**Kick-off: compact ball screw linear stage**

Builders of small assembly and test machines keep asking us for a short, stiff axis that they can bolt down and drive with their own motor. We will build a ball screw linear stage with a dust cover, sold as a bare axis: motor, coupling, switches and cables are the customer's. Plan on 1,000 a year.

**Performance**
- Usable travel 100 mm; payload 30 kg, lying flat and centred on the table.
- 1,130 N of thrust, acting at the table's face, from at most 1.2 N m at the input shaft.
- At least 400 mm/s. Customers' motors run up to 4,500 rpm.
- Repeats within ±0.01 mm, with no play.
- An overrun at full speed with full payload must end without metal striking metal.

**Room and mass**
- At most 300 x 90 x 50 mm without the motor, and 2.2 kg.

**Must fit**
- Base: four M5 screws on 100 (along the travel) x 30 mm, fitted from above.
- Customer's load plate: four M5 on 30 (along) x 70 mm.
- Motor adapter: 30 mm spigot, four M3 on a 40 mm circle. Input shaft 6 h7. Disc couplings up to 25 mm in diameter are tightened after the motor is on; they need the spigot's bore coaxial with the shaft's bearings within 0.02 mm.
- Motors 40 mm square stand on the same flat base as the stage.
- The customer's limit switches mount on the stage's side.

**Environment and service**
- Indoors, two shifts, with dust and small chips falling from above; no coolant jets.
- Regreasing must not require taking the stage off its base.

**Cost**
- Aim for a works cost of €350. Tooling must pay back within the first year, so every tool has to earn its place at this volume.

Processes and suppliers are open.

## Design

## What the loads do to a low stage

The thrust acts at the table's face and the screw pushes lower down, so the guide must take the tipping moment between them. A 40 mm motor on the same base needs its axis at least 20 mm up. I set the screw at 21 mm and the table pads at 45 mm. The moment is 1,130 N × 24 mm = 27 N m, far more severe than the 294 N payload.

Lead follows from torque and speed, at an assumed 90% efficiency:

| Lead | Thrust at 1.2 N m (2π × 0.9 × T / lead) | Speed at 4,500 rpm | Result |
|---|---|---|---|
| 5 mm | 1,357 N | 375 mm/s | too slow |
| **6 mm** | **1,131 N** | **450 mm/s** | chosen |
| 8 mm | 848 N | 600 mm/s | too weak |

## One block instead of guide, carriage and nut

| Choice | Alternative | Why it loses |
|---|---|---|
| Steel U-rail with a block running inside it | Two small guides and a screw on a base plate | 12 mm plate + 28 mm nut housing + 8 mm table = 48 mm, which leaves no room for a cover under 50 |
| Nut thread cut in the block | Separate nut bolted in | Another ground part and another alignment to pay for |
| Fixed cover, table straddling it | Bellows | Two closed stacks of about 25 mm take 270 mm to 320 |
| Screw fixed at the motor end, floating at the tail | Fixed at both ends | A screw 20 K warmer than the rail grows 0.05 mm and loads the bearings |

The rail is 200 mm long, 60 wide and 23.6 high. Four rows of 3 mm balls run between its walls and the block at 45°, so they carry load up, down and sideways. Each row returns through a drilled hole in the block and a half turn in each end cap.

About 17.5 balls a row are loaded at once. With the moment shared linearly over 54.4 mm of row, the end ball takes 27,100 / (2 × 17.5 × 27.2/3 × 0.707) = 121 N. The payload adds 12 N. Allowing 140 N for uneven sharing, I estimate about 2,250 MPa in the raceway; 4,200 MPa dents it. Balls picked 0.002 mm over size remove the play.

## Pushing 1,130 N through a 10 mm screw

The screw has a Gothic-arch groove for 2.5 mm balls. Of 46 balls, 32 carry load: 1,130 / 32 / (sin 45° × cos 10.4°) = 51 N each. A bent tube under the nut returns them, so the block's top stays closed for the table screws.

| Link in the thrust path | Load or stress | Basis |
|---|---|---|
| 6 mm drive end | 28 MPa in shear | 16 × 1,200 / (π × 6³) |
| Fixed bearing pair, 7 x 19 x 6 | 1,130 N | rated 2.3 kN |
| Four M3 retainer screws | 56 MPa | 1,130 / (4 × 5.03 mm²) |
| Four M3 housing screws | 125 MPa in the upper two | 1,130 × 19.8 / 17.8 / (2 × 5.03 mm²); thrust and upper screws lie 19.8 and 17.8 mm above the housing's lower edge |

Accelerating 30.5 kg at 10 m/s² needs 305 N, or 0.32 N m, plus drag. That stays well inside 1.2 N m.

Two collars and a lock nut clamp the inner rings against the screw's shoulder. The retainer clamps the outer rings and stands 0.4 mm off the housing, so it always reaches the rings first. The 686 tail bearing is held on the screw and slides in its housing.

## Keeping three bores in line

Two 3 mm dowels locate each housing on the rail, one in a round hole and one in a slot. The dowel holes and bearing seat are cut in one set-up, and the raceways are ground from the rail's dowel holes. The motor pilot is clocked to the bearing seat within 0.02 mm.

A 31 mm long window gives access to the coupling screw. It is 34 mm wide at its narrowest, against a 25 mm coupling.

## A table that straddles its cover

The cover is 56 mm wide and fixed to both housings. The saddle passes under it and rises to 10 mm wide pads on each side, 2 mm clear. Nitrile wipers at both ends and a lip above each rail wall protect the balls.

## Stopping an overrun

At 450 mm/s the payload and carriage hold ½ × 30.5 × 0.45² = 3.1 J; a motor's rotor adds about 0.9 J. A motor that still pushes with 1,130 N adds 1.13 J for each millimetre that a bumper gives.

The tail bumper can give 4 mm before the grease nipple touches. With the drive cut I estimate 2.8 mm, at about 4 kN. With the motor still pushing, 4 + 1.13 × 4 = 8.5 J must be taken within the 4 mm. The last 1.2 mm takes at least 4 kN × 1.2 mm = 4.8 J, which makes 8.8 J: too close, on estimates, to show that the nipple stays clear. A longer tail bumper must be worked out before release; 4 mm of spare travel is left for it.

At the motor end the retainer's screw heads stand 3 mm high. A 6 mm bumper could give 3 mm and take about 6 J, against 4 + 1.13 × 3 = 7.4 J, so metal would strike metal. The motor bumper is therefore 10 mm thick, which costs 4 mm of spare travel. Squeezed to half its thickness, it takes 6 × 10 / 6 = 10 J, against 4 + 1.13 × 5 = 9.7 J, and 2 mm is left before the heads. A taller bumper is somewhat softer, and that 2 mm has to cover it. Both ends must be tested with the motor still pushing.

## Materials and processes at 1,000 a year

A die for a cast housing would have to pay back on 1,000 pieces, and the bores would still need machining. The housings are therefore milled from bar. Moulds are kept for shapes such as the curved ball turns, which would be slow to cut.

| Pieces | Material | Process and what it asks |
|---|---|---|
| Rail | C45 | Drawn channel, milled, induction-hardened inside, ground and lapped |
| Block | 16MnCr5 | Milled, nut bored and chased, case-hardened, ground and lapped |
| Screw | 100Cr6 | Turned, groove chased, induction-hardened, journals ground, groove lapped |
| Housings | 6061-T6 | Milled, anodised; inside corners take cutter radii |
| Saddle, cover | 6061-T6, 6063-T6 | Extruded; constant sections |
| Retainer | 42CrMo4 | Milled |
| Collars, lock nut | 11SMnPb30 | Turned; collar faces ground parallel |
| End caps, return guides | Acetal | Injection-moulded; draft and cored walls |
| Wipers, tail bumper | Nitrile | Pressed in moulds |
| Motor bumper | TPU | Injection-moulded |
| End plates, tube clamp | DC01 | Laser-cut, countersunk |
| Top seals | 304 strip, nitrile lip | Laser-cut and bent; die-cut and vulcanised on |
| Return tube | 304 | Bent, mouths cut |

Aluminium also settles the mass. The saddle and motor housing hold about 110 cm³ of metal; in steel they would add 0.57 kg and take 1.93 kg to 2.5.

Balls, bearings, dowels, screws, circlip, nipple and plug are bought. The stage has no cables or hoses. M3 holes in the rail's sides take the switches, and M3 holes in the saddle take their flag.

## Assembly and service

1. Pass the screw through the block, then load the nut's balls, return tube and clamp.
2. Fill the guide circuits in a short loading rail, close the caps, and fit seals, wipers and plates.
3. Slide the carriage into the rail.
4. Fit the first collar, then the motor housing with its bearings and retainer.
5. Fit the second collar and lock nut. A 3 mm key in the screw's tail holds it against the nut's torque.
6. Fit the tail bearing, circlip and tail housing, then the saddle and cover.

The base screws are reached with the cover off, by moving the carriage to each end in turn. For regreasing, the cover can slide out over the tail with the load plate still on, if there is room for its 223 mm there.

## Check against the brief

| Target | Verdict |
|---|---|
| 100 mm travel | Met: 104 mm between bumpers |
| 30 kg payload | Met statically: about 140 N on the worst guide ball, with full thrust, or 2,250 MPa against 4,200 |
| 1,130 N from 1.2 N m | To be tested: rests on 90% efficiency, with 1 N to spare; whether the 90% covers the drag of preload, wipers and seals must be worked out |
| 400 mm/s | Met: 450 mm/s at 4,500 rpm |
| ±0.01 mm, no play | To be tested |
| Overrun | To be tested at both ends, with the drive cut and with the motor still pushing; in the second case I expect about 2 mm to be left at the motor end, and very little at the tail, so the bumper there must be lengthened first |
| 300 x 90 x 50 mm | Met: 270 x 80 x 45 |
| 2.2 kg | Met on an estimate of 1.93 kg |
| Base, plate, adapter, shaft and switches | Met: M5 on 100 x 30 and 30 x 70 mm, 30 H8 pilot, M3 on a 40 mm circle, 6 h7 shaft, M3 in the rail's sides; the pilot's 0.02 mm is to be checked on each housing |
| 40 mm motor on the base | Met, 1 mm clear |
| Two-shift duty | Missed at constant full thrust: the fixed bearings last roughly (2.3 / 1.13)³ = 8 million turns, 31 hours at 4,500 rpm, or two days. Lighter duty is to be tested. Question to the buyer: for what mean thrust, and how many hours, must the bearings be sized? A larger pair needs a wider bore in the motor housing and a retainer with its screws further out. It helps only as long as the nut and the guide last, which must be worked out for the same duty |
| Falling dust and chips | To be tested; the sides are open for 9.9 mm between rail and cover |
| Regreasing in place | Met, with the cover off and a nozzle less than 10 mm wide, since the screw's surface lies 5 mm from the nipple's axis |
| €350, tooling paid back in a year | Not costed: the works cost and each tool's payback are to be calculated before release; the combined block and nut, milled housings and extrusions serve it |

Weak spots that stay open:
- A chased and lapped screw holds its lead less closely than a ground one, and its accuracy and life are unproven. Both must be proven before release.
- The balls have no retainer, so the carriage may leave the rail only into a loading rail.
- An overrun tips the block with about 4,000 N × 30 mm = 120 N m, over four times the thrust's moment, and can shift the saddle on its screws. With the motor still pushing I estimate 6,000 N and 180 N m, which can dent the raceways. The end plate, cap, guide and saddle need inspection afterwards. Longer bumpers would lower the force; how far the spare travel allows that is still to be settled.
- The screw can be driven backward, so an upright axis would need a braked motor.

The model below still has the 7 x 19 x 6 bearings. It can't be released until the buyer's answer has settled them.

design.py (build123d, millimetres) builds the pieces and their assembly, and ends with product, the parts list, where each made piece names the folder of its shop programs. Its other words: bodies: what moves as one, the first standing still; joins: how the copies of a body hold; joints: a tree, each at 0 in the pose drawn; flexible: thin and springy; stops: copies that meet at the end of a range; couples: gears, screws, belts and cables; order: each copy with the way it comes from, and how far; show: about six seconds of the product at work; carries: the load of its use; yearly: how many are made in a year; spec: the ratings, loads, sizes and flows of such a product; lead: screwed in along its way; drives: what moves each axis; tools: tool points with their payload; tolerances: datums, sizes and fits that matter, by piece. Part 1 of 2:

FILE: design.py
"""Ball screw linear stage with cover: a 60 x 200 U-rail and one block that is both guide carriage and ball nut.

x runs from the rail's tail end toward the motor, y across, z up from the mounting face.
It is sold as a bare axis: motor, coupling, switches and cables are the customer's.
"""

import math

from build123d import *


AXIS_Z = 21  # the screw's height
CARRIAGE_X = 147
LEAD_IN = 0.3  # chamfer on bores, spigots and shaft ends
PITCH = {2: 0.4, 3: 0.5, 5: 0.8}
CLEARANCE = {2: 2.2, 3: 3.4, 5: 5.5}
DRILL_PAST = 2  # pitches of drilled hole beyond a thread

# Guide: four rows of balls in circular-arc raceways, contact at 45 degrees
GUIDE_BALL_D, GUIDE_BALLS = 3, 43  # in each circuit; picked in steps of 0.001 for 0.002 of preload
ROW_Y, ROW_Z = 20.5, (11.5, 19.5)
ROWS_MID = sum(ROW_Z) / 2
RACE_R = 1.55  # 52% of the ball; ground and lapped
RACE_SHIFT = 0.035  # each arc's centre lies this far off the ball's both ways: a ball of nominal size touches both arcs at 45 degrees
TURN_R, BALL_WAY_D, RETURN_D = 4, 3.3, 3.5  # half turns in the end caps, and return holes in the block
TURN_Y, RETURN_Y = ROW_Y - TURN_R, ROW_Y - 2 * TURN_R

# Rail
RAIL_L, RAIL_W, RAIL_H = 200, 60, 23.6
RAIL_FLOOR, RAIL_FLOOR_R = 6.5, 0.762
RAIL_INSIDE = 42
RAIL_DATUM_H, RAIL_STEP = 10, 0.3  # the sides' datum faces stand proud of the walls above them
RAIL_SHOULDER_R, RAIL_FOOT_CHAMFER = 5, 4
RAIL_SLOPE_W, RAIL_SLOPE_H = 2.3, 0.6  # the slope that the top seal wipes
RAIL_RACE_Y = ROW_Y - RACE_SHIFT
RAIL_RACE_Z = (ROW_Z[0] + RACE_SHIFT, ROW_Z[1] - RACE_SHIFT)
RECESS_Y, RECESS_Z = 22.9, (11, 20)  # between its raceways each wall is cut back, so that the end caps' scoops reach behind the balls
RAIL_HOLES_X = (50, 150)
MOUNT_ROWS, MOUNT_BORE_D, MOUNT_BORE_DEEP = 30, 9.5, 4.5  # for M5 cap screws
SENSOR_Z, SENSOR_DEEP = 14, 4
BOLT_Y, BOLT_Z = 26, (5.5, 19)  # M3 cap screws with captive washers
BOLT_DEEP = 7
BOLTS = [(side * BOLT_Y, z) for side in (-1, 1) for z in BOLT_Z]
PIN_D, PIN_L, PIN_IN_RAIL = 3, 10, 7  # ISO 8734 dowels, m6 in H7, locate each housing; the raceways are ground from their holes
PIN_PLAY, PIN_SLOT, PIN_HOLE_DEEP = 0.01, 0.4, 3.5  # in a housing one stands in a reamed hole, the other in a slot so much longer
REAM_STOCK, REAM_PAST = 0.2, 0.5  # the drilled hole is so much smaller and deeper
PINS = [(side * BOLT_Y, sum(BOLT_Z) / 2) for side in (-1, 1)]

# Ball screw: right-hand Gothic-arch groove
SCREW_D, LEAD = 10, 6
NUT_BALL_D, NUT_BALLS, BALL_CIRCLE = 2.5, 46, 10.4  # picked in steps of 0.001 for a light preload, which leaves no backlash
ARCH_R, ARCH_SHIFT = 1.35, 0.07  # contact at 45 degrees; both grooves are lapped after hardening
HELIX_ANGLE = math.atan(LEAD / (math.pi * BALL_CIRCLE))
THREAD_FROM, THREAD_TO = 0.5, 194.5
TAIL_END, TAIL_SEAT_X, TAIL_JOURNAL_D, TAIL_STEP_D = -8, -1, 6, 7.6
TAIL_GRIP = 0.004  # the tail journal is k5; shoulder and circlip hold the bearing along it
CLIP_T, CLIP_GROOVE_D, CLIP_GROOVE_W = 0.7, 5.7, 0.9  # DIN 471 6 x 0.7, groove 0.8 H13
JOURNAL_D, JOURNAL_PLAY, LOCK_PITCH = 7, 0.01, 0.75
LOCK_FROM, LOCK_TO = 218.5, 228
DRIVE_D, DRIVE_END = 6, 238  # 6 h7 for a clamping coupling
CENTRE_D = 2  # 60 degree centre holes
KEY_AF, KEY_DEEP, KEY_PILOT_D, KEY_PILOT_DEEP = 3, 3.5, 3.1, 4.5  # a hexagon key in the tail end holds the screw against the lock nut's torque
TAIL_CENTRE_D = 4.2  # the centre round that socket
CENTRE_SLOPE = math.tan(math.radians(30))

# Block
BLOCK_L, BLOCK_TOP, BLOCK_BOTTOM, BLOCK_CHAMFER = 54.4, 30, 7.5, 0.5
BLOCK_RACE_Y = ROW_Y + RACE_SHIFT
BLOCK_RACE_Z = (ROW_Z[0] - RACE_SHIFT, ROW_Z[1] + RACE_SHIFT)
BLOCK_SIDE = BLOCK_RACE_Y - RACE_R
RELIEF_W, RELIEF_Z = 16, 29.5  # between the two ground strips
TABLE_PITCH, TABLE_DEEP = 30, 6.3
NOTCH_W, NOTCH_Z, FLAG_DEEP = 8.5, 28, 4  # seats for a sensor flag, where the stage is sold without saddle and cover
RACE_MOUTH_R = 1.85  # a 60 degree cone leads the balls into each raceway
CAP_SCREW_L, CAP_SCREW_DEEP = 12, 4.2
NUT_BORE, NUT_L, NUT_TURNS, NUT_CLEAR_D = 10.8, 22, 2.5, 13.5
NUT_X = (BLOCK_L - NUT_L) / 2
NUT_START = NUT_X - NUT_TURNS * LEAD / 2  # where the groove passes +y, and the balls enter it

# Return tube, under the nut
TUBE_D, TUBE_WALL, TUBE_BEND_R, TUBE_Z = 3.8, 0.5, 5, 11
PICK_UP = math.radians(7.4)  # the balls leave the groove so far short of the screw's height, where its two tangents lie in one upright plane
LEG_LEAN = math.acos(math.cos(HELIX_ANGLE) * math.cos(PICK_UP))  # each leg runs along that tangent
MOUTH_IN = 0.05  # the mouths stand so far toward the screw, which evens out the step to the nut's groove
MOUTH_X, MOUTH_Y = (NUT_TURNS / 2 - PICK_UP / math.tau) * LEAD, BALL_CIRCLE / 2 * math.cos(PICK_UP) - MOUTH_IN
MOUTH_Z = AXIS_Z + BALL_CIRCLE / 2 * math.sin(PICK_UP)
MOUTH_GAP, MOUTH_PLAY = 0.2, 0.05  # to the screw's lands, and to the end of the leg's hole
TONGUE_X, TONGUE_Z, TONGUE_R = (7.5, 8.4), 19.1, 4.3  # the tongue's sides, its tip, and its back, which clears the groove by 0.2
TUBE_PLANE = Plane(origin=(0, 0, 0), x_dir=(MOUTH_X, -MOUTH_Y, 0), z_dir=(-MOUTH_Y, -MOUTH_X, 0))
TUBE_TURN = math.pi / 2 + LEG_LEAN
MOUTH_OUT = math.hypot(MOUTH_X, MOUTH_Y)  # this and the next two: along the tube's plane, from its middle
CORNER_OUT = MOUTH_OUT + (MOUTH_Z - TUBE_Z) * math.tan(LEG_LEAN)
BEND_OUT = CORNER_OUT - TUBE_BEND_R * math.tan(TUBE_TURN / 2)
CHANNEL_D, KNEE_ROOM_FROM, KNEE_ROOM_Z = 3.969, 7, 13.7  # the channel is one cutter wide, and deeper over the bends
PLATE_T = 1.52  # tube clamp and end plates
CLAMP_L, CLAMP_W, CLAMP_PLAY, CLAMP_SCREW_Y, CLAMP_SCREW_L, CLAMP_SCREW_DEEP = 21, 8, 0.4, 6.5, 5, 4.4
TUBE_NIP = 0.05  # the tube stands so far proud of the clamp's seat, and is squeezed on its bed
CLAMP_Z = TUBE_Z - TUBE_D / 2 + TUBE_NIP
SINK_D = 4.5  # ISO 10642 M2 head

# End caps, wipers and end plates
CAP_T, CAP_GAP, DRAFT = 6.5, 0.2, 0.6
CAP_SHOULDER_Z, CAP_CHAMFER, CAP_BORE = 22.6, 1.2, 11.4
CAP_PEG_D, CAP_PEG_L, CAP_PEG_Y, CAP_PEG_Z, CAP_PEG_PLAY = 2, 1.5, 16.3, 27.2, 0.1  # they line the turns up with the raceways
CAP_PEGS = [(side * CAP_PEG_Y, CAP_PEG_Z) for side in (-1, 1)]
SCOOP_BACK, SCOOP_SET_IN = 3, 0.05  # beside each scoop the turn's wall is cut back so far, where it would end in a feather edge
GUIDE_R, GUIDE_L, GUIDE_PLAY = 3.1, 12.6, 0.1
GATE_ROOM_W, GATE_ROOM_L, GATE_ROOM_DEEP = 2.4, 0.5, 1.6  # a notch past each end of a return guide takes the stub of its gate
WELL_W, WELL_Z, WELL_WALL, WELL_DEEP = 19, (9.2, 22.5), 1.4, 4.6  # grease well
POCKET_Y, POCKET_Z = (11, 13.4), (23.2, 28.2)  # coring
CORE_PIN_D, CORE_PINS = 2, ((5, 27.3), (11.4, ROWS_MID))  # coring
DUCT_W, DUCT_DEEP = 1.2, 1  # grease ducts
NIPPLE_Y, NIPPLE_Z = 8.5, 26.3
PORT_BOSS_D, PORT_THREAD_L, BOSS_PLAY = 6, 6, 0.4  # the nipple seats on a boss that stands through wiper and plate
SIDE_PORT_D, SIDE_PORT_AT, SIDE_PORT_Z, SIDE_PORT_DEEP = 2.5, 4.6, 27.3, 2.5  # blind pilots for a side nipple
WIPER_T, WIPER_BEAD_D, WIPER_BEAD_H = 1.1, (5, 6.2), 0.25  # only a bead round each screw is squeezed, by 11%
SCREW_BOSS_D, WIPER_ROOM = 4.4, 1.2  # the plate seats on these bosses, clear of the wiper's face and lips
WIPER_LIP_W, WIPER_LIP_OUT, WIPER_LIP_H = 1.3, 1.2, 1  # 40 degree wedges that lean away from the block and stand free to bend
WIPER_BITE, WIPER_BORE, WIPER_GAP = 0.1, 9.9, 0.05  # both together press 2.5 N on the rail's walls and 1.2 N on the screw's lands, and clear the recess's sides; the groove passes unwiped
PLATE_GAP, EAR_Y, EAR_Z = 0.5, 23, (24.1, 26.2)
END_STACK = CAP_T + WIPER_ROOM + PLATE_T
CARRIAGE_HALF = BLOCK_L / 2 + END_STACK

# Top seals: a nitrile lip bonded under a steel strip, held by a tongue at each end
LIP_Z, RUBBER_T, STRIP_T = 23.3, 1, 0.46  # a sliding dust lip: only its edge is pressed into the rail's slope, by 0.12, which keeps the drag low
STRIP_FROM, STRIP_BEND_Y, STRIP_FLANGE, STRIP_ANGLE, STRIP_R = 19.2, 22.6, 1.9, 10, 0.5
SEAL_TONGUE_Y, SEAL_PLAY, SEAL_LIFT = (14.8, 17.8), 0.2, 0.05
SEAL_SLOT_Y = (SEAL_TONGUE_Y[0] - SEAL_PLAY, SEAL_TONGUE_Y[1] + SEAL_PLAY)
SEAL_SLOT_Z = (LIP_Z - SEAL_LIFT, LIP_Z + RUBBER_T + STRIP_T + SEAL_LIFT)

# Saddle
SADDLE_W, SADDLE_TOP, SADDLE_BOTTOM, SADDLE_CHAMFER = 80, 45, 25.5, 1
PAD_W, PAD_ROWS, PAD_DEEP = 10, 70, 10
SADDLE_SEAT_W = 2 * BLOCK_SIDE + 0.04  # located by the block's ground sides
FLAG_Z, SADDLE_FLAG_DEEP = (30, 38), 6  # two M3 in each wing's motor end take the flag for the switches on the rail's side
GUTTER_Y, GUTTER_Z, SADDLE_R = 25, 32.5, 0.5  # the cover's lips run in the gutters
SADDLE_CROWN, SADDLE_SCREW_Z, SADDLE_SCREW_L = 38.5, 33, 8

# Cover
COVER_W, COVER_TOP, COVER_LIP_Z, COVER_T, COVER_R = 56, 42.2, 33.5, 1.2, 1.8
COVER_SEAT_Z, COVER_RIB_W, COVER_GAP = 40, 8, 0.3
COVER_SCREW_Y, COVER_SCREW_X, COVER_SCREW_L, COVER_SCREW_DEEP = 12, (-5.3, 204.6), 8, 7
LOW_HEAD_D, LOW_HEAD_H = 5.5, 1.3

# Both housings
HOUSING_W, HOUSING_BOTTOM = 59.5, 1.2
BODY_W, BODY_R, WING_Z = 41, 3, 25  # the narrow lower body leaves room for the screws
SEAT_W, EDGE_R = 51.5, 1  # the top that carries the cover
NECK = (BODY_W / 2, WING_Z)
CORNER_R = 1.7  # inside corners

# Tail housing
TAIL_L, TAIL_FLANGE, TAIL_FLANGE_R, TAIL_LEDGE_Z, TAIL_BOLT_L = 11, 5, 5, 31.5, 12
TAIL_MOUTH_D = 12
TAIL_BEARING_OD, TAIL_BEARING_W, TAIL_SEAT_DEEP, FLOAT_PLAY = 13, 5, 7.2, 0.02  # bearing 686

# Motor housing
MOTOR_L, MOTOR_TOP, MOTOR_TOP_R = 59, 43, 2
MOTOR_FLANGE, MOTOR_FLANGE_R, MOTOR_SEAT_L, MOTOR_LEDGE_Z, MOTOR_BOLT_L = 10, 3, 12, 30, 16
WINDOW_X, WINDOW_W, WINDOW_LEDGE_Z, WINDOW_LOW_W = (19, 50), 42, 28.5, 34  # open underneath
WINDOW_LOW_R, GUSSET_R = 3.3, 6.5  # what the cutters leave in deep corners
PILOT_D = 30  # H8, for the adapter plate that comes with the customer's motor
PILOT_COAXIAL = 0.02  # to the bearing seat, for a disc coupling
MOTOR_PCD, MOTOR_HOLE_DEEP = 40, 6  # four M3

# Fixed bearings: a back-to-back pair of 707 angular contact bearings
BEARING_OD, BEARING_W, BEARING_BALL_D, BEARING_BALLS, BEARING_LIP_D = 19, 6, 3, 9, 15.8
SHOULDER_D, SHOULDER_DEEP, SPIGOT_IN, SPIGOT_PLAY = 16.5, 1, 1, 0.1
RETAINER_GAP = 0.4  # the spigot reaches the outer rings first, even on a pair 0.25 under width; its screws take 0.4 N m
SPIGOT_L, BEARING_SEAT_DEEP = SPIGOT_IN + RETAINER_GAP, SPIGOT_IN + 2 * BEARING_W
GAP_SEAL_D = 12.6  # retainer and housing run 0.3 clear of the collars, which keeps the grease in
RETAINER_W, RETAINER_H, RETAINER_T, RETAINER_R = 32, 19.5, 3, 2
RETAINER_SCREWS, RETAINER_SCREW_L, RETAINER_SCREW_DEEP = (20.5, 13), 8, 6.2
COLLAR_D, COLLAR_L = 12, RAIL_L + SPIGOT_IN - THREAD_TO  # faces ground parallel within 0.005, so that the lock nut doesn't bend the journal
LOCK_NUT_AF, LOCK_NUT_L = 15, 8  # a deep socket reaches it through the pilot bore; 2 N m
LOCK_NUT_X = RAIL_L + BEARING_SEAT_DEEP + COLLAR_L

# Bumpers: nitrile at the tail, urethane at the motor end; each stops the payload from full speed before metal meets
BUMPER_SHORE = 90  # Shore A, both
BUMPER_W, BUMPER_L, BUMPER_Z, BUMPER_CRADLE_D = 29, 9.5, (8, 21.4), 12
PEG_D, PEG_L, PEG_Y, PEG_Z, PEG_HOLE_DEEP = 4, 4, 10.5, 13, 4.5
SQUEEZE = 0.4  # on the pegs' diameter: over twice what the mould strays
PAD_BUMPER_L, PAD_BUMPER_TOP, PAD_CRADLE_D, PAD_NOTCH_W = 10, 23.7, 13, 6.5  # it covers the retainer's lower half, round collar and screw heads
PAD_PEG_Y, PAD_PEG_L = 12.3, 2.8
RETAINER_X = RAIL_L - RETAINER_GAP - RETAINER_T  # its face toward the block
TRAVEL = (BUMPER_L + CARRIAGE_HALF - CARRIAGE_X, RETAINER_X - PAD_BUMPER_L - CARRIAGE_HALF - CARRIAGE_X)

ON_BASE = (Align.CENTER, Align.CENTER, Align.MIN)
BELOW_BASE = (Align.CENTER, Align.CENTER, Align.MAX)


def rounded_outline(corners):
    """A sketch through corners (u, v) or (u, v, radius)."""
    with BuildSketch() as outline:
        Polygon(*[corner[:2] for corner in corners], align=None)
        for u, v, radius in (corner for corner in corners if len(corner) == 3):
            fillet(outline.vertices().sort_by_distance((u, v, 0))[0], radius)
    return outline.sketch


def symmetric_outline(right_half):
    return rounded_outline([*right_half, *((-u, *rest) for u, *rest in reversed(right_half))])


def span_rectangle(us, vs, mode=Mode.ADD):
    with Locations((sum(us) / 2, sum(vs) / 2)):
        Rectangle(abs(us[1] - us[0]), abs(vs[1] - vs[0]), mode=mode)


def end_face(x, way, points):
    """Places (y, z) on a face across the stage that looks along +x (way 1) or -x (way -1)."""
    return Locations(*[Plane((x, y, z), z_dir=(way, 0, 0)) for y, z in points])


def tapped_hole(size, deep):
    CounterBoreHole((size - PITCH[size]) / 2, size / 2, deep, deep + DRILL_PAST * PITCH[size])


def seat_hole(d, deep):
    CounterSinkHole(d / 2, d / 2 + LEAD_IN, deep, 90)


def reamed_hole(d, deep):
    seat_hole(d, deep)
    Hole((d - REAM_STOCK) / 2, deep + REAM_PAST)


def arch_groove(start_z, turns):
    """The room of the balls between screw and nut, about z, one solid a turn; it passes +x at start_z."""
    path = Helix(LEAD, LEAD, BALL_CIRCLE / 2, center=(0, 0, start_z), mode=Mode.PRIVATE)
    reach = math.sqrt(ARCH_R**2 - ARCH_SHIFT**2) - ARCH_SHIFT
    tips = [(reach, 0), (0, reach), (-reach, 0), (0, -reach)]
    with BuildPart() as turn:
        with BuildSketch(Plane(path @ 0, x_dir=(1, 0, 0), z_dir=path % 0)):
            with BuildLine():
                for a, b in zip(tips, tips[1:] + tips[:1]):
                    RadiusArc(a, b, -ARCH_R)
            make_face()
        sweep(path=path, is_frenet=True)
    return [Pos(0, 0, k * LEAD) * turn.part for k in range(turns)]


# ---------------------------------------------------------------- frame


def wall_recesses(gap=0):
    """In each of the rail's walls: two raceways, and the deeper recess between them; all smaller by gap."""
    with BuildSketch() as recesses:
        with Locations((-RAIL_RACE_Y, ROWS_MID), (RAIL_RACE_Y, ROWS_MID)):
            SlotCenterToCenter(RAIL_RACE_Z[1] - RAIL_RACE_Z[0], 2 * (RACE_R - gap), rotation=90)
        for side in (-1, 1):
            span_rectangle((side * RAIL_RACE_Y, side * (RECESS_Y - gap)), (RECESS_Z[0] + gap, RECESS_Z[1] - gap))
    return recesses.sketch


def rail_section():
    wall, inner = RAIL_W / 2 - RAIL_STEP, RAIL_INSIDE / 2
    channel = symmetric_outline([
        (RAIL_W / 2 - RAIL_FOOT_CHAMFER, 0), (RAIL_W / 2, RAIL_FOOT_CHAMFER), (RAIL_W / 2, RAIL_DATUM_H), (wall, RAIL_DATUM_H),
        (wall, RAIL_H, RAIL_SHOULDER_R), (inner + RAIL_SLOPE_W, RAIL_H), (inner, RAIL_H - RAIL_SLOPE_H), (inner, RAIL_FLOOR, RAIL_FLOOR_R)])
    recesses = wall_recesses()
    with BuildSketch() as section:
        add(channel)
        add(recesses, mode=Mode.SUBTRACT)
    return section.sketch


RAIL_RACES = [(side * RAIL_RACE_Y, z) for side in (-1, 1) for z in RAIL_RACE_Z]
BLOCK_RACES = [(side * BLOCK_RACE_Y, z) for side in (-1, 1) for z in BLOCK_RACE_Z]


def race_mouth():
    Cone(0, RACE_MOUTH_R, RACE_MOUTH_R / CENTRE_SLOPE, align=BELOW_BASE, mode=Mode.SUBTRACT)


def make_rail():
    with BuildPart() as rail:
        extrude(Plane.YZ * rail_section(), RAIL_L, dir=(1, 0, 0))
        with Locations(*[(x, side * MOUNT_ROWS / 2, RAIL_FLOOR) for x in RAIL_HOLES_X for side in (-1, 1)]):
            CounterBoreHole(CLEARANCE[5] / 2, MOUNT_BORE_D / 2, MOUNT_BORE_DEEP, RAIL_FLOOR)
        with Locations(*[Plane((x, side * (RAIL_W / 2 - RAIL_STEP), SENSOR_Z), z_dir=(0, side, 0)) for x in RAIL_HOLES_X for side in (-1, 1)]):
            tapped_hole(3, SENSOR_DEEP)
        for x, way in ((0, -1), (RAIL_L, 1)):
            with end_face(x, way, BOLTS):
                tapped_hole(3, BOLT_DEEP)
            with end_face(x, way, PINS):
                reamed_hole(PIN_D, PIN_IN_RAIL)
            with end_face(x, way, RAIL_RACES):
                race_mouth()
    return rail.part


def pin_seats(way):
    """The room of the two dowels in a housing's rail face, which looks that way: a reamed hole, and a slot that points at it."""
    face, (round_hole, slot), width = Plane((0, 0, 0), x_dir=(0, way, 0), z_dir=(way, 0, 0)), PINS, PIN_D + PIN_PLAY
    with BuildPart() as seats:
        with Locations(face.location * Location((way * round_hole[0], round_hole[1]))):
            Cylinder(width / 2, PIN_HOLE_DEEP, align=BELOW_BASE)
            Cylinder((PIN_D - REAM_STOCK) / 2, PIN_HOLE_DEEP + REAM_PAST, align=BELOW_BASE)
            Cone(width / 2, width / 2 + LEAD_IN, LEAD_IN, align=BELOW_BASE)
        for grow, deep, taper in ((0, PIN_HOLE_DEEP, 0), (2 * LEAD_IN, LEAD_IN, 45)):
            with BuildSketch(face):
                with Locations((way * slot[0], slot[1])):
                    SlotCenterToCenter(PIN_SLOT, width + grow)
            extrude(amount=-deep, taper=taper)
    return seats.part


def cover_seat(ledge_z):
    """The corners of a housing's upper right side, where it steps in under the cover."""
    return [(HOUSING_W / 2, ledge_z, EDGE_R), (SEAT_W / 2, ledge_z, CORNER_R), (SEAT_W / 2, COVER_SEAT_Z, EDGE_R)]


def flange_section(ledge_z, corner_r):
    return symmetric_outline([(HOUSING_W / 2, HOUSING_BOTTOM, corner_r), *cover_seat(ledge_z)])


def body_section(neck, *upper):
    """The narrow lower body, and the wings above the screw heads."""
    return symmetric_outline([(BODY_W / 2, HOUSING_BOTTOM, BODY_R), neck, (HOUSING_W / 2, WING_Z), *upper])


def make_tail_housing():
    """x = 0 is the face that meets the rail."""
    seats = pin_seats(1)
    with BuildPart() as housing:
        extrude(Plane.YZ * flange_section(TAIL_LEDGE_Z, TAIL_FLANGE_R), TAIL_FLANGE, dir=(-1, 0, 0))
        extrude(Plane.YZ * body_section((*NECK, CORNER_R), *cover_seat(TAIL_LEDGE_Z)), TAIL_L, dir=(-1, 0, 0))
        with end_face(0, 1, [(0, AXIS_Z)]):
            Hole(TAIL_MOUTH_D / 2)
            seat_hole(TAIL_BEARING_OD + FLOAT_PLAY, TAIL_SEAT_DEEP)
        with end_face(0, 1, BOLTS):
            Hole(CLEARANCE[3] / 2, TAIL_FLANGE)
        add(seats, mode=Mode.SUBTRACT)
        with end_face(0, 1, [(-PEG_Y, PEG_Z), (PEG_Y, PEG_Z)]):
            seat_hole(PEG_D, PEG_HOLE_DEEP)
        with Locations(*[(COVER_SCREW_X[0], side * COVER_SCREW_Y, COVER_SEAT_Z) for side in (-1, 1)]):
            tapped_hole(3, COVER_SCREW_DEEP)
    return housing.part


RETAINER_HOLES = [(a * RETAINER_SCREWS[0] / 2, b * RETAINER_SCREWS[1] / 2) for a in (-1, 1) for b in (-1, 1)]
MOTOR_HOLES = [(MOTOR_PCD / 2 * math.cos(math.radians(a)), AXIS_Z + MOTOR_PCD / 2 * math.sin(math.radians(a))) for a in range(45, 360, 90)]


def neck_gussets():
    """Where flange, body and wing meet, behind the upper screws' heads."""
    with BuildPart() as gussets:
        plan = rounded_outline([(MOTOR_FLANGE, 0), (MOTOR_L, 0), (MOTOR_L, BODY_W / 2), (MOTOR_FLANGE, BODY_W / 2, WINDOW_LOW_R), (MOTOR_FLANGE, HOUSING_W / 2), (0, HOUSING_W / 2), (0, 0)])
        extrude(plan, WING_Z, dir=(0, 0, 1))
        extrude(Plane.YZ * body_section((*NECK, GUSSET_R), (HOUSING_W / 2, MOTOR_TOP)), MOTOR_L, dir=(1, 0, 0), mode=Mode.INTERSECT)
        mirror(about=Plane.XZ)
    return gussets.part


def make_motor_housing():
    """x = 0 is the face that meets the rail."""
    gussets, seats = neck_gussets(), pin_seats(-1)
    with BuildPart() as housing:
        extrude(Plane.YZ * flange_section(MOTOR_LEDGE_Z, MOTOR_FLANGE_R), MOTOR_FLANGE, dir=(1, 0, 0))
        extrude(Plane.YZ * body_section(NECK, *cover_seat(MOTOR_LEDGE_Z)), MOTOR_SEAT_L, dir=(1, 0, 0))
        extrude(Plane.YZ.offset(MOTOR_SEAT_L) * body_section(NECK, (HOUSING_W / 2, MOTOR_TOP, MOTOR_TOP_R)), MOTOR_L - MOTOR_SEAT_L, dir=(1, 0, 0))
        add(gussets)
        # the coupling window: wide down to a ledge, then through
        window_l, window_mid = WINDOW_X[1] - WINDOW_X[0], sum(WINDOW_X) / 2
        with BuildSketch(Plane((window_mid, 0, WINDOW_LEDGE_Z))):
            RectangleRounded(window_l, WINDOW_W, CORNER_R)
        extrude(amount=MOTOR_TOP, mode=Mode.SUBTRACT)
        with BuildSketch(Plane((window_mid, 0, 0))):
            RectangleRounded(window_l, WINDOW_LOW_W, WINDOW_LOW_R)
        extrude(amount=WINDOW_LEDGE_Z, mode=Mode.SUBTRACT)
        with end_face(0, -1, [(0, AXIS_Z)]):
            Hole(GAP_SEAL_D / 2, WINDOW_X[0])
            Hole(SHOULDER_D / 2, BEARING_SEAT_DEEP + SHOULDER_DEEP)
            seat_hole(BEARING_OD, BEARING_SEAT_DEEP)
        with end_face(0, -1, [(y, AXIS_Z + z) for y, z in RETAINER_HOLES]):
            tapped_hole(3, RETAINER_SCREW_DEEP)
        with end_face(0, -1, BOLTS):
            Hole(CLEARANCE[3] / 2, MOTOR_FLANGE)
        add(seats, mode=Mode.SUBTRACT)
        with end_face(MOTOR_L, 1, [(0, AXIS_Z)]):
            seat_hole(PILOT_D, MOTOR_L - WINDOW_X[1] + WINDOW_LOW_R)
        with end_face(MOTOR_L, 1, MOTOR_HOLES):
            tapped_hole(3, MOTOR_HOLE_DEEP)
        with Locations(*[(COVER_SCREW_X[1] - RAIL_L, side * COVER_SCREW_Y, COVER_SEAT_Z) for side in (-1, 1)]):
            tapped_hole(3, COVER_SCREW_DEEP)
    return housing.part


def make_bearing_retainer():
    """z = 0 faces the housing; the spigot below it clamps the outer rings."""
    with BuildPart() as retainer:
        with BuildSketch():
            RectangleRounded(RETAINER_W, RETAINER_H, RETAINER_R)
        extrude(amount=RETAINER_T)
        Cylinder((BEARING_OD - SPIGOT_PLAY) / 2, SPIGOT_L, align=BELOW_BASE)
        chamfer(retainer.edges().group_by(Axis.Z)[0], LEAD_IN)
        Cylinder(SHOULDER_D / 2, SPIGOT_L, align=BELOW_BASE, mode=Mode.SUBTRACT)
        Hole(GAP_SEAL_D / 2)
        with Locations(*RETAINER_HOLES):
            Hole(CLEARANCE[3] / 2)
        with Locations((-PAD_PEG_Y, 0, RETAINER_T), (PAD_PEG_Y, 0, RETAINER_T)):
            seat_hole(PEG_D, RETAINER_T)
    return retainer.part


def cover_section():
    side, under = COVER_W / 2, COVER_TOP - COVER_T
    near, far = COVER_SCREW_Y - COVER_RIB_W / 2, COVER_SCREW_Y + COVER_RIB_W / 2
    return symmetric_outline([
        (near, under, 0.4), (near, COVER_SEAT_Z, 0.4), (far, COVER_SEAT_Z, 0.4), (far, under, 0.4), (side - COVER_T, under, COVER_R - COVER_T),
        (side - COVER_T, COVER_LIP_Z, 0.4), (side, COVER_LIP_Z, 0.4), (side, COVER_TOP, COVER_R)])


COVER_X = (-TAIL_L, RAIL_L + MOTOR_SEAT_L - COVER_GAP)
COVER_HOLES = [(x, side * COVER_SCREW_Y, COVER_TOP) for x in COVER_SCREW_X for side in (-1, 1)]


def make_cover():
    with BuildPart() as cover:
        extrude(Plane.YZ.offset(COVER_X[0]) * cover_section(), COVER_X[1] - COVER_X[0], dir=(1, 0, 0))
        with Locations(*COVER_HOLES):
            Hole(CLEARANCE[3] / 2)
    return cover.part


def make_tail_bumper():
    """Sketched across the stage; z = 0 lies on the tail housing, the pegs point to -z."""
    with BuildPart() as bumper:
        with BuildSketch() as face:
            span_rectangle((-BUMPER_W / 2, BUMPER_W / 2), BUMPER_Z)
            with Locations((0, AXIS_Z)):
                Circle(BUMPER_CRADLE_D / 2, mode=Mode.SUBTRACT)
            fillet(face.vertices(), 0.5)
        extrude(amount=BUMPER_L, taper=DRAFT)
        with Locations((-PEG_Y, PEG_Z), (PEG_Y, PEG_Z)):
            Cylinder((PEG_D + SQUEEZE) / 2, PEG_L, align=BELOW_BASE)
        chamfer(bumper.edges().group_by(Axis.Z)[0], 2 * LEAD_IN)
    return bumper.part


def make_motor_bumper():
    """Sketched across the stage about the screw's axis; z = 0 lies on the retainer, the pegs point to -z."""
    top, (screw_y, screw_z) = PAD_BUMPER_TOP - AXIS_Z, (size / 2 for size in RETAINER_SCREWS)
    with BuildPart() as bumper:
        with BuildSketch() as face:
            span_rectangle((-RETAINER_W / 2, RETAINER_W / 2), (-RETAINER_H / 2, top))
            with Locations((0, top)):
                SlotCenterToCenter(2 * top, PAD_CRADLE_D, rotation=90, mode=Mode.SUBTRACT)
            with Locations((-screw_y, -RETAINER_H / 2), (screw_y, -RETAINER_H / 2)):
                SlotCenterToCenter(RETAINER_H - 2 * screw_z, PAD_NOTCH_W, rotation=90, mode=Mode.SUBTRACT)
            rows = face.vertices().group_by(Axis.Y)
            fillet(rows[0] + rows[-1], 0.5)
        extrude(amount=PAD_BUMPER_L, taper=DRAFT)
        with Locations((-PAD_PEG_Y, 0), (PAD_PEG_Y, 0)):
            Cylinder((PEG_D + SQUEEZE) / 2, PAD_PEG_L, align=BELOW_BASE)
        chamfer(bumper.edges().group_by(Axis.Z)[0], 2 * LEAD_IN)
    return bumper.part


# ---------------------------------------------------------------- spindle

CLIP_X = TAIL_SEAT_X - TAIL_BEARING_W  # the groove's flank toward the bearing
THREAD_CHAMFER = (SCREW_D - TAIL_STEP_D) / 2
GROOVE_START = (CARRIAGE_X + NUT_START) % LEAD - 2 * LEAD  # in phase with the nut


def shaft_profile():
    """(radius, z) from the tail to the drive end."""
    tail, journal, drive = (TAIL_JOURNAL_D + TAIL_GRIP) / 2, (JOURNAL_D - JOURNAL_PLAY) / 2, DRIVE_D / 2
    return [
        (tail - LEAD_IN, TAIL_END), (tail, TAIL_END + LEAD_IN), (tail, TAIL_SEAT_X), (TAIL_STEP_D / 2, TAIL_SEAT_X), (TAIL_STEP_D / 2, THREAD_FROM),
        (SCREW_D / 2, THREAD_FROM + THREAD_CHAMFER), (SCREW_D / 2, THREAD_TO - LEAD_IN), (SCREW_D / 2 - LEAD_IN, THREAD_TO), (journal, THREAD_TO),
        (journal, LOCK_TO - (journal - drive)), (drive, LOCK_TO), (drive, DRIVE_END - LEAD_IN), (drive - LEAD_IN, DRIVE_END)]


def make_screw_shaft():
    """Along z, which is the stage's x."""
    with BuildPart() as shaft:
        with BuildSketch(Plane.XZ):
            Polygon((0, TAIL_END + TAIL_CENTRE_D / 2 / CENTRE_SLOPE), (TAIL_CENTRE_D / 2, TAIL_END), *shaft_profile(), (CENTRE_D / 2, DRIVE_END), (0, DRIVE_END - CENTRE_D / 2 / CENTRE_SLOPE), align=None)
            span_rectangle((0, KEY_PILOT_D / 2), (TAIL_END, TAIL_END + KEY_PILOT_DEEP), Mode.SUBTRACT)
            span_rectangle((CLIP_GROOVE_D / 2, TAIL_JOURNAL_D), (CLIP_X - CLIP_GROOVE_W, CLIP_X), Mode.SUBTRACT)
        revolve(axis=Axis.Z)
        with BuildSketch(Plane.XY.offset(TAIL_END)):
            RegularPolygon(KEY_AF / 2, 6, major_radius=False)
        extrude(amount=KEY_DEEP, mode=Mode.SUBTRACT)
        add(arch_groove(GROOVE_START, math.ceil((THREAD_TO + ARCH_R - GROOVE_START) / LEAD)), mode=Mode.SUBTRACT, clean=False)
    return shaft.part


def make_collar():
    with BuildPart() as collar:
        Cylinder(COLLAR_D / 2, COLLAR_L, align=ON_BASE)
        Hole(JOURNAL_D / 2 + JOURNAL_PLAY)
        chamfer(collar.edges().filter_by(GeomType.CIRCLE), LEAD_IN)
    return collar.part


def make_lock_nut():
    corner = LOCK_NUT_AF / 2 / math.cos(math.radians(30))
    with BuildPart() as nut:
        Cylinder(corner + LEAD_IN, LOCK_NUT_L, align=ON_BASE)
        chamfer(nut.edges().filter_by(GeomType.CIRCLE), corner + 2 * LEAD_IN - LOCK_NUT_AF / 2)
        with BuildSketch():
            RegularPolygon(corner, 6)
        extrude(amount=LOCK_NUT_L, mode=Mode.INTERSECT)
        with Locations(Plane.XY.offset(LOCK_NUT_L), -Plane.XY):
            seat_hole(JOURNAL_D, LOCK_NUT_L)
        with Locations(Plane((0, LOCK_NUT_AF / 2, LOCK_NUT_L / 2), z_dir=(0, 1, 0))):
            Hole(3 / 2, LOCK_NUT_AF / 2)  # M3 set screw
    return nut.part


# ---------------------------------------------------------------- carriage

TABLE_HOLES = [(a * TABLE_PITCH / 2, b * TABLE_PITCH / 2) for a in (-1, 1) for b in (-1, 1)]
PAD_HOLES = [(a * TABLE_PITCH / 2, b * PAD_ROWS / 2) for a in (-1, 1) for b in (-1, 1)]
RETURN_HOLES = [(side * RETURN_Y, z) for side in (-1, 1) for z in ROW_Z]
CAP_SCREWS = [(side * TURN_Y, ROWS_MID) for side in (-1, 1)]
FLAG_HOLES = [(side * PAD_ROWS / 2, z) for side in (-1, 1) for z in FLAG_Z]
BED_Z, LEG_HOLE_Z = TUBE_Z + TUBE_D / 2, MOUTH_Z + MOUTH_PLAY  # the clamp presses the tube on its bed
KNEE_OUT = BEND_OUT + TUBE_BEND_R  # the tube's widest place
KNEE_Z = LEG_HOLE_Z - (KNEE_OUT - MOUTH_OUT) / math.tan(LEG_LEAN)  # below this the legs' holes are upright


def leg_end(past):
    """In the tube's plane: on a leg's centre line, so far past its mouth."""
    return MOUTH_OUT - past * math.sin(LEG_LEAN), MOUTH_Z + past * math.cos(LEG_LEAN)


def tube_centre_line(past):
    out, top = leg_end(past)
    with BuildLine(TUBE_PLANE) as line:
        FilletPolyline((-out, top), (-CORNER_OUT, TUBE_Z), (CORNER_OUT, TUBE_Z), (out, top), radius=TUBE_BEND_R)
    return line.wire()


def tube_channel():
    """Open downward, so that the tube goes straight in. Each leg's hole is upright on its inner side and follows the leg on its outer."""
    with BuildPart() as half:
        with BuildSketch(Plane.XZ):
            Polygon((0, 0), (KNEE_OUT, 0), (KNEE_OUT, KNEE_Z), (MOUTH_OUT, LEG_HOLE_Z), (MOUTH_OUT, KNEE_ROOM_Z), (KNEE_ROOM_FROM, KNEE_ROOM_Z), (KNEE_ROOM_FROM, BED_Z), (0, BED_Z), align=None)
        extrude(amount=CHANNEL_D / 2, both=True)
        with BuildSketch(Plane((MOUTH_OUT, 0, LEG_HOLE_Z))):
            Circle(CHANNEL_D / 2)
        lean = Vector(KNEE_OUT - MOUTH_OUT, 0, KNEE_Z - LEG_HOLE_Z)
        extrude(amount=lean.length, dir=lean.normalized())
        for out, top in ((KNEE_ROOM_FROM, KNEE_ROOM_Z), (MOUTH_OUT, LEG_HOLE_Z), (KNEE_OUT, KNEE_Z)):
            with Locations((out, 0)):
                Cylinder(CHANNEL_D / 2, top, align=ON_BASE)
        mirror(about=Plane.YZ)
    return Plane((0, 0, 0), x_dir=TUBE_PLANE.x_dir, z_dir=(0, 0, 1)) * half.part


def block_section():
    body = symmetric_outline([
        (BLOCK_SIDE - BLOCK_CHAMFER, BLOCK_BOTTOM), (BLOCK_SIDE, BLOCK_BOTTOM + BLOCK_CHAMFER), (BLOCK_SIDE, BLOCK_RACE_Z[0]), (BLOCK_RACE_Y, BLOCK_RACE_Z[0]),
        (BLOCK_RACE_Y, BLOCK_RACE_Z[1]), (BLOCK_SIDE, BLOCK_RACE_Z[1]), (BLOCK_SIDE, BLOCK_TOP - BLOCK_CHAMFER), (BLOCK_SIDE - BLOCK_CHAMFER, BLOCK_TOP),
        (RELIEF_W / 2, BLOCK_TOP), (RELIEF_W / 2, RELIEF_Z)])
    with BuildSketch() as section:
        add(body)
        with Locations(*BLOCK_RACES):
            Circle(RACE_R, mode=Mode.SUBTRACT)
    return section.sketch


def make_block():
    """x = 0 is its middle. The nut's thread lies at the motor end."""
    end = BLOCK_L / 2
    nut_axis = Plane.YZ.shift_origin((0, 0, AXIS_Z))
    groove = arch_groove(NUT_START - 2 * LEAD, math.ceil(NUT_L / LEAD) + 2)
    channel = tube_channel()
    with BuildPart() as block:
        extrude(Plane.YZ * block_section(), end, dir=(1, 0, 0), both=True)
        with end_face(-end, -1, [(0, AXIS_Z)]):
            seat_hole(NUT_CLEAR_D, BLOCK_L - NUT_L)
            Hole(NUT_BORE / 2)
        for turn in groove:
            add(nut_axis * turn, mode=Mode.SUBTRACT, clean=False)
        with Locations((NUT_X, 0)):
            add(channel, mode=Mode.SUBTRACT)
        with BuildSketch(Plane((NUT_X, 0, CLAMP_Z))):
            SlotOverall(CLAMP_L + CLAMP_PLAY, CLAMP_W + CLAMP_PLAY, rotation=90)
        extrude(amount=-CLAMP_Z, mode=Mode.SUBTRACT)
        with Locations(*[Plane((NUT_X, side * CLAMP_SCREW_Y, CLAMP_Z), z_dir=(0, 0, -1)) for side in (-1, 1)]):
            tapped_hole(2, CLAMP_SCREW_DEEP)
        for way in (-1, 1):
            with end_face(way * end, way, RETURN_HOLES):
                seat_hole(RETURN_D, end)
            with end_face(way * end, way, BLOCK_RACES):
                race_mouth()
            with end_face(way * end, way, CAP_SCREWS):
                tapped_hole(2, CAP_SCREW_DEEP)
            with end_face(way * end, way, CAP_PEGS):
                seat_hole(CAP_PEG_D + CAP_PEG_PLAY, CAP_PEG_L + 0.5)
        with Locations(*[(x, y, BLOCK_TOP) for x, y in TABLE_HOLES]):
            tapped_hole(5, TABLE_DEEP)
        with BuildSketch(Plane.XY.offset(NOTCH_Z)):
            with Locations((0, -RELIEF_W / 2 - BLOCK_SIDE), (0, RELIEF_W / 2 + BLOCK_SIDE)):
                SlotOverall(2 * BLOCK_SIDE + BLOCK_CHAMFER, NOTCH_W, rotation=90)
        extrude(amount=BLOCK_TOP, mode=Mode.SUBTRACT)
        with Locations((0, -TABLE_PITCH / 2, NOTCH_Z), (0, TABLE_PITCH / 2, NOTCH_Z)):
            tapped_hole(3, FLAG_DEEP)
    return block.part


def make_return_tube():
    """x = 0 is the nut's middle. Each leg's outer wall runs up to the nut's groove, its sides close on the screw's lands, and a tongue reaches into the screw's groove."""
    line, clear = tube_centre_line(1), SCREW_D / 2 + MOUTH_GAP
    with BuildPart() as tube:
        with BuildSketch(Plane(line @ 0, x_dir=TUBE_PLANE.z_dir, z_dir=line % 0)):
            Circle(TUBE_D / 2)
            Circle(TUBE_D / 2 - TUBE_WALL, mode=Mode.SUBTRACT)
        sweep(path=line)
        split(bisect_by=Plane.XY.offset(MOUTH_Z), keep=Keep.BOTTOM)
        for start, stop in ((-NUT_L, -TONGUE_X[1]), (-TONGUE_X[0], TONGUE_X[0]), (TONGUE_X[1], NUT_L)):
            with BuildSketch(Plane.YZ.offset(start)):
                with Locations((0, AXIS_Z + clear)):
                    SlotCenterToCenter(2 * clear, 2 * clear, rotation=90)
            extrude(amount=stop - start, mode=Mode.SUBTRACT)
        with BuildSketch(Plane.YZ):
            with Locations((0, AXIS_Z)):
                Circle(TONGUE_R)
            span_rectangle((-TONGUE_R - TUBE_WALL, TONGUE_R + TUBE_WALL), (TONGUE_Z, AXIS_Z + clear))
        extrude(amount=NUT_L, both=True, mode=Mode.SUBTRACT)
    return tube.part


def make_tube_clamp():
    """z = 0 bears on the tube; the countersinks are on top."""
    with BuildPart() as clamp:
        with BuildSketch():
            SlotOverall(CLAMP_L, CLAMP_W, rotation=90)
        extrude(amount=PLATE_T)
        with Locations((0, -CLAMP_SCREW_Y, PLATE_T), (0, CLAMP_SCREW_Y, PLATE_T)):
            CounterSinkHole(CLEARANCE[2] / 2, SINK_D / 2, PLATE_T, 90)
    return clamp.part


# The end pieces are sketched across the stage (x across, y up), with z pointing away from the block.


def end_outline(gap, ears):
    """Follows the rail's inside at that gap; ears close the ends of the top seals."""
    wall, top = RAIL_INSIDE / 2 - gap, RELIEF_Z
    step = [(wall, EAR_Z[0]), (EAR_Y, EAR_Z[0]), (EAR_Y, EAR_Z[1]), (BLOCK_SIDE, EAR_Z[1])] if ears else [(wall, CAP_SHOULDER_Z), (BLOCK_SIDE, CAP_SHOULDER_Z)]
    body = symmetric_outline([(wall, BLOCK_BOTTOM, 1), *step, (BLOCK_SIDE, top - CAP_CHAMFER), (BLOCK_SIDE - CAP_CHAMFER, top)])
    recesses = wall_recesses(gap)
    with BuildSketch() as outline:
        add(body)
        add(recesses)
    return outline.sketch


def cap_envelope():
    with BuildPart() as envelope:
        extrude(end_outline(CAP_GAP, ears=False), CAP_T, taper=DRAFT)
        with Locations(*[(y, z, CAP_T) for y, z in CAP_SCREWS]):
            Cylinder(SCREW_BOSS_D / 2, WIPER_ROOM, align=ON_BASE)
        with Locations((-NIPPLE_Y, NIPPLE_Z, CAP_T)):
            Cylinder(PORT_BOSS_D / 2, END_STACK - CAP_T, align=ON_BASE)
    return envelope.part


def ball_turn():
    """The room for one half turn of balls and for its return guide, about y. Its outer wall starts behind the row, in the rail's recess, and scoops the balls along their tangent."""
    r = BALL_WAY_D / 2
    with BuildPart() as room:
        with BuildSketch():
            with Locations((TURN_R, 0)):
                Circle(r)
            span_rectangle((0, TURN_R), (-r, r))
        revolve(axis=Axis.Y)
    return room.part


def moulded_cap():
    envelope, turn = cap_envelope(), ball_turn()
    with BuildPart() as cap:
        add(envelope)
        with Locations(*CAP_PEGS):
            Cylinder(CAP_PEG_D / 2, CAP_PEG_L, align=BELOW_BASE)
        chamfer(cap.edges().group_by(Axis.Z)[0], LEAD_IN)
        with Locations(*[Location((side * TURN_Y, z, 0), (0, 0, 90 - 90 * side)) for side in (-1, 1) for z in ROW_Z]):
            add(turn, mode=Mode.SUBTRACT)
        with BuildSketch():
            for side in (-1, 1):
                for row, edge, way in zip(ROW_Z, RECESS_Z, (-1, 1)):
                    span_rectangle((side * ROW_Y, side * RECESS_Y), (row + way * BALL_WAY_D / 2, edge - way * (CAP_GAP + SCOOP_SET_IN)))
        extrude(amount=SCOOP_BACK, mode=Mode.SUBTRACT)
        with Locations(*CAP_SCREWS):
            Cylinder(GUIDE_R + GUIDE_PLAY, GUIDE_L + 2 * GUIDE_PLAY, rotation=(90, 0, 0), mode=Mode.SUBTRACT)
            Box(GATE_ROOM_W, GUIDE_L + 2 * GATE_ROOM_L, GATE_ROOM_DEEP, align=ON_BASE, mode=Mode.SUBTRACT)
        with BuildSketch():
            with Locations((0, AXIS_Z)):
                Circle(CAP_BORE / 2)
            with Locations(*CAP_SCREWS):
                Circle(CLEARANCE[2] / 2 + 0.1)
            with Locations((-NIPPLE_Y, NIPPLE_Z)):
                Circle((3 - PITCH[3]) / 2)  # pilot for the M3 grease port
            for side in (-1, 1):
                span_rectangle((side * SEAL_SLOT_Y[0], side * EAR_Y), (SEAL_SLOT_Z[0] - SEAL_LIFT, SEAL_SLOT_Z[1] + SEAL_LIFT))
        extrude(amount=END_STACK, taper=DRAFT, mode=Mode.SUBTRACT)
        with BuildSketch() as wells:
            span_rectangle((-WELL_W / 2, WELL_W / 2), WELL_Z)
            with Locations((0, AXIS_Z)):
                Circle(CAP_BORE / 2 + WELL_WALL, mode=Mode.SUBTRACT)
            span_rectangle((-POCKET_Y[1], -POCKET_Y[0]), POCKET_Z)
            span_rectangle((CAP_BORE / 2 + WELL_WALL, POCKET_Y[1]), (WELL_Z[1] + WELL_WALL, POCKET_Z[1]))
            fillet(wells.vertices(), 0.6)
            with Locations(*[(side * y, z) for side in (-1, 1) for y, z in CORE_PINS]):
                Circle(CORE_PIN_D / 2)
        extrude(amount=WELL_DEEP, taper=DRAFT, mode=Mode.SUBTRACT)
        with BuildSketch():  # grease runs from the nipple to the well, and on to the turns and the screw
            span_rectangle((-NIPPLE_Y - DUCT_W / 2, -NIPPLE_Y + DUCT_W / 2), (AXIS_Z, NIPPLE_Z))
            for z in ROW_Z:
                span_rectangle((-RETURN_Y, RETURN_Y), (z - DUCT_W / 2, z + DUCT_W / 2))
        extrude(amount=DUCT_DEEP, mode=Mode.SUBTRACT)
    return cap.part


def make_end_cap():
    moulding = moulded_cap()
    with BuildPart() as cap:
        add(moulding)
        with Locations((-NIPPLE_Y, NIPPLE_Z)):
            Hole(3 / 2)  # M3
        with Locations(*[Plane((side * BLOCK_SIDE, SIDE_PORT_Z, SIDE_PORT_AT), z_dir=(side, 0, 0)) for side in (-1, 1)]):
            Hole(SIDE_PORT_D / 2, SIDE_PORT_DEEP)
    return cap.part


def make_return_guide():
    """A half-round bar along y, grooved for two rows."""
    with BuildPart() as guide:
        with BuildSketch():
            span_rectangle((0, GUIDE_R), (-GUIDE_L / 2, GUIDE_L / 2))
            with Locations(*[(TURN_R, z - ROWS_MID) for z in ROW_Z]):
                Circle(BALL_WAY_D / 2, mode=Mode.SUBTRACT)
        revolve(axis=Axis.Y, revolution_arc=-180)
        Hole(CLEARANCE[2] / 2)
    return guide.part

def end_sheet(gap, bore, screw_hole):
    outline = end_outline(gap, ears=True)
    with BuildSketch() as sheet:
        add(outline)
        with Locations((0, AXIS_Z)):
            Circle(bore / 2, mode=Mode.SUBTRACT)
        with Locations((-NIPPLE_Y, NIPPLE_Z)):
            Circle((PORT_BOSS_D + BOSS_PLAY) / 2, mode=Mode.SUBTRACT)
            Rectangle(PORT_BOSS_D + BOSS_PLAY, PORT_BOSS_D, align=(Align.CENTER, Align.MIN), mode=Mode.SUBTRACT)
        with Locations(*CAP_SCREWS):
            Circle(screw_hole / 2, mode=Mode.SUBTRACT)
        for side in (-1, 1):
            span_rectangle([side * y for y in SEAL_SLOT_Y], SEAL_SLOT_Z, Mode.SUBTRACT)
    return sheet.sketch


def make_end_wiper():
    """A flat body that stands back from rail and screw, with a lip leaning out to each."""
    sheet, inside = end_sheet(PLATE_GAP, WIPER_BORE + 2 * WIPER_LIP_OUT, SCREW_BOSS_D), end_outline(WIPER_GAP, ears=False)
    tip, wall_top = WIPER_GAP + WIPER_BITE, CAP_SHOULDER_Z
    root, bore = tip - WIPER_LIP_OUT, WIPER_BORE / 2
    with BuildPart() as wiper:
        with BuildSketch():
            add(sheet)
            for side in (-1, 1):
                add(Pos(side * root) * inside, mode=Mode.INTERSECT)
        extrude(amount=WIPER_T)
        with BuildSketch():  # the ears and the top, above the rail's walls
            add(sheet)
            span_rectangle((-RAIL_W, RAIL_W), (0, wall_top), Mode.SUBTRACT)
        extrude(amount=WIPER_T)
        for side in (-1, 1):
            with BuildSketch():
                add(Pos(side * root) * inside)
                add(Pos(side * (root - WIPER_LIP_W)) * inside, mode=Mode.SUBTRACT)
                span_rectangle((0, side * RAIL_W), (BLOCK_BOTTOM + 1, wall_top - WIPER_GAP), Mode.INTERSECT)
            lean = Vector(side * WIPER_LIP_OUT, 0, WIPER_LIP_H)
            extrude(amount=lean.length, dir=lean.normalized())
        with BuildSketch(Plane.XZ.offset(-AXIS_Z)):
            Polygon((bore + WIPER_LIP_OUT, 0), (bore + WIPER_LIP_OUT + WIPER_LIP_W, 0), (bore + WIPER_LIP_W, WIPER_LIP_H), (bore, WIPER_LIP_H), align=None)
        revolve(axis=Axis((0, AXIS_Z, 0), (0, 0, 1)))
        with BuildSketch(Plane.XY.offset(WIPER_T)):
            with Locations(*CAP_SCREWS):
                Circle(WIPER_BEAD_D[1] / 2)
                Circle(WIPER_BEAD_D[0] / 2, mode=Mode.SUBTRACT)
        extrude(amount=WIPER_BEAD_H)
    return wiper.part


def make_end_plate():
    with BuildPart() as plate:
        extrude(end_sheet(PLATE_GAP, SCREW_D + 2 * PLATE_GAP, CLEARANCE[2]), PLATE_T)
        with Locations(*[(y, z, PLATE_T) for y, z in CAP_SCREWS]):
            CounterSinkHole(CLEARANCE[2] / 2, SINK_D / 2, PLATE_T, 90)
    return plate.part


SEAL_HALF = BLOCK_L / 2 + CAP_T - SEAL_PLAY


def seal_outline(outer_y):
    """In plan, on the +y side: it runs beside the block, and steps in to a tongue through each cap, wiper and plate."""
    root, (near, far) = BLOCK_L / 2 + 2 * SEAL_PLAY, SEAL_TONGUE_Y
    return symmetric_outline([(root, STRIP_FROM), (root, near), (CARRIAGE_HALF, near, 0.5), (CARRIAGE_HALF, far, 0.5), (SEAL_HALF, far), (SEAL_HALF, outer_y)])


def make_top_seal_lip():
    with BuildPart() as lip:
        extrude(seal_outline(STRIP_BEND_Y), RUBBER_T)
    return lip.part


def make_top_seal_strip():
    """Its outer edge is bent down toward the rail."""
    with BuildPart() as strip:
        extrude(seal_outline(STRIP_BEND_Y), STRIP_T)
        revolve(strip.faces().sort_by(Axis.Y)[-1], Axis((0, STRIP_BEND_Y, -STRIP_R), (-1, 0, 0)), STRIP_ANGLE)
        extrude(strip.faces().filter_by(GeomType.PLANE).sort_by(Axis.Y)[-1], STRIP_FLANGE)
    return strip.part


def saddle_section(stock=0):
    """stock: what the extrusion leaves on the pads and in the seat."""
    side, seat = SADDLE_W / 2, SADDLE_SEAT_W / 2 - stock
    return symmetric_outline([
        (seat, BLOCK_TOP - stock), (seat, SADDLE_BOTTOM + BLOCK_CHAMFER + stock), (SADDLE_SEAT_W / 2 + BLOCK_CHAMFER, SADDLE_BOTTOM), (side - SADDLE_CHAMFER, SADDLE_BOTTOM),
        (side, SADDLE_BOTTOM + SADDLE_CHAMFER), (side, SADDLE_TOP + stock), (side - PAD_W, SADDLE_TOP + stock), (side - PAD_W, GUTTER_Z, SADDLE_R),
        (GUTTER_Y, GUTTER_Z, SADDLE_R), (GUTTER_Y, SADDLE_CROWN, 2 * SADDLE_R)])


def make_saddle():
    with BuildPart() as saddle:
        extrude(Plane.YZ * saddle_section(), BLOCK_L / 2, dir=(1, 0, 0), both=True)
        with Locations(*[(x, y, SADDLE_CROWN) for x, y in TABLE_HOLES]):
            CounterBoreHole(CLEARANCE[5] / 2, MOUNT_BORE_D / 2, SADDLE_CROWN - SADDLE_SCREW_Z)
        with Locations(*[(x, y, SADDLE_TOP) for x, y in PAD_HOLES]):
            tapped_hole(5, PAD_DEEP)
        with end_face(BLOCK_L / 2, 1, FLAG_HOLES):
            tapped_hole(3, SADDLE_FLAG_DEEP)
    return saddle.part


# ---------------------------------------------------------------- bought parts

CAP_HEAD = {3: (5.5, 2.5), 5: (8.5, 4)}  # ISO 4762: head diameter, key
WASHER_D, WASHER_T, SPRING_WASHER_D, SPRING_WASHER_T = 6, 0.5, 5.9, 0.7  # captive on the housing screws


def screw_shank(size, length):
    Cylinder(size / 2, length, align=BELOW_BASE)
    chamfer(edges().group_by(Axis.Z)[0], 0.6 * PITCH[size])


def hex_socket(top, key, deep):
    with BuildSketch() as socket:
        RegularPolygon(key / 2, 6, major_radius=False)
    extrude(Pos(0, 0, top) * socket.sketch, -deep, mode=Mode.SUBTRACT)


def make_cap_screw(size, length):
    head, key = CAP_HEAD[size]
    with BuildPart() as screw:
        screw_shank(size, length)
        Cylinder(head / 2, size, align=ON_BASE)
        chamfer(screw.edges().group_by(Axis.Z)[-1], size / 10)
        hex_socket(size, key, 0.55 * size)
    return screw.part


def make_housing_screw(length):
    """z = 0 is its plain washer's bearing face; the spring washer is drawn flat."""
    screw = make_cap_screw(3, length)
    with BuildPart() as unit:
        with Locations((0, 0, WASHER_T + SPRING_WASHER_T)):
            add(screw)
        Cylinder(WASHER_D / 2, WASHER_T, align=ON_BASE)
        with Locations((0, 0, WASHER_T)):
            Cylinder(SPRING_WASHER_D / 2, SPRING_WASHER_T, align=ON_BASE)
    return unit.part


def make_cover_screw():
    with BuildPart() as screw:
        screw_shank(3, COVER_SCREW_L)
        Cylinder(LOW_HEAD_D / 2, LOW_HEAD_H, align=ON_BASE)
        chamfer(screw.edges().group_by(Axis.Z)[-1], 0.15)
        hex_socket(LOW_HEAD_H, 1.5, 1.3)
    return screw.part


def make_countersunk_screw(length):
    with BuildPart() as screw:
        screw_shank(2, length)
        Cone(1, SINK_D / 2, SINK_D / 2 - 1, align=BELOW_BASE)
        hex_socket(0, 1.3, 0.8)
    return screw.part


SET_SCREW_L, TIP_D, TIP_OUT, TIP_IN = 4, 1.4, 0.7, 0.8


def make_lock_nut_set_screw():
    """z = 0 is the end of its brass tip."""
    with BuildPart() as screw:
        with Locations((0, 0, TIP_OUT)):
            Cylinder(3 / 2, SET_SCREW_L - TIP_OUT, align=ON_BASE)
            chamfer(screw.edges().filter_by(GeomType.CIRCLE), LEAD_IN)
            Cylinder(TIP_D / 2, TIP_IN, align=ON_BASE, mode=Mode.SUBTRACT)
        hex_socket(SET_SCREW_L, 1.5, 1.2)
    return screw.part


def make_set_screw_tip():
    with BuildPart() as tip:
        Cylinder(TIP_D / 2, TIP_OUT + TIP_IN, align=ON_BASE)
        chamfer(tip.edges().sort_by(Axis.Z)[0], 0.1)
    return tip.part


def make_grease_plug():
    with BuildPart() as plug:
        screw_shank(3, PORT_THREAD_L)
        hex_socket(0, 1.5, 2)
    return plug.part


def make_guide_pin():
    with BuildPart() as pin:
        Cylinder(PIN_D / 2, PIN_L, align=ON_BASE)
        chamfer(pin.edges().filter_by(GeomType.CIRCLE), LEAD_IN)
    return pin.part


def make_ball(d):
    with BuildPart() as ball:
        Sphere(d / 2)
    return ball.part
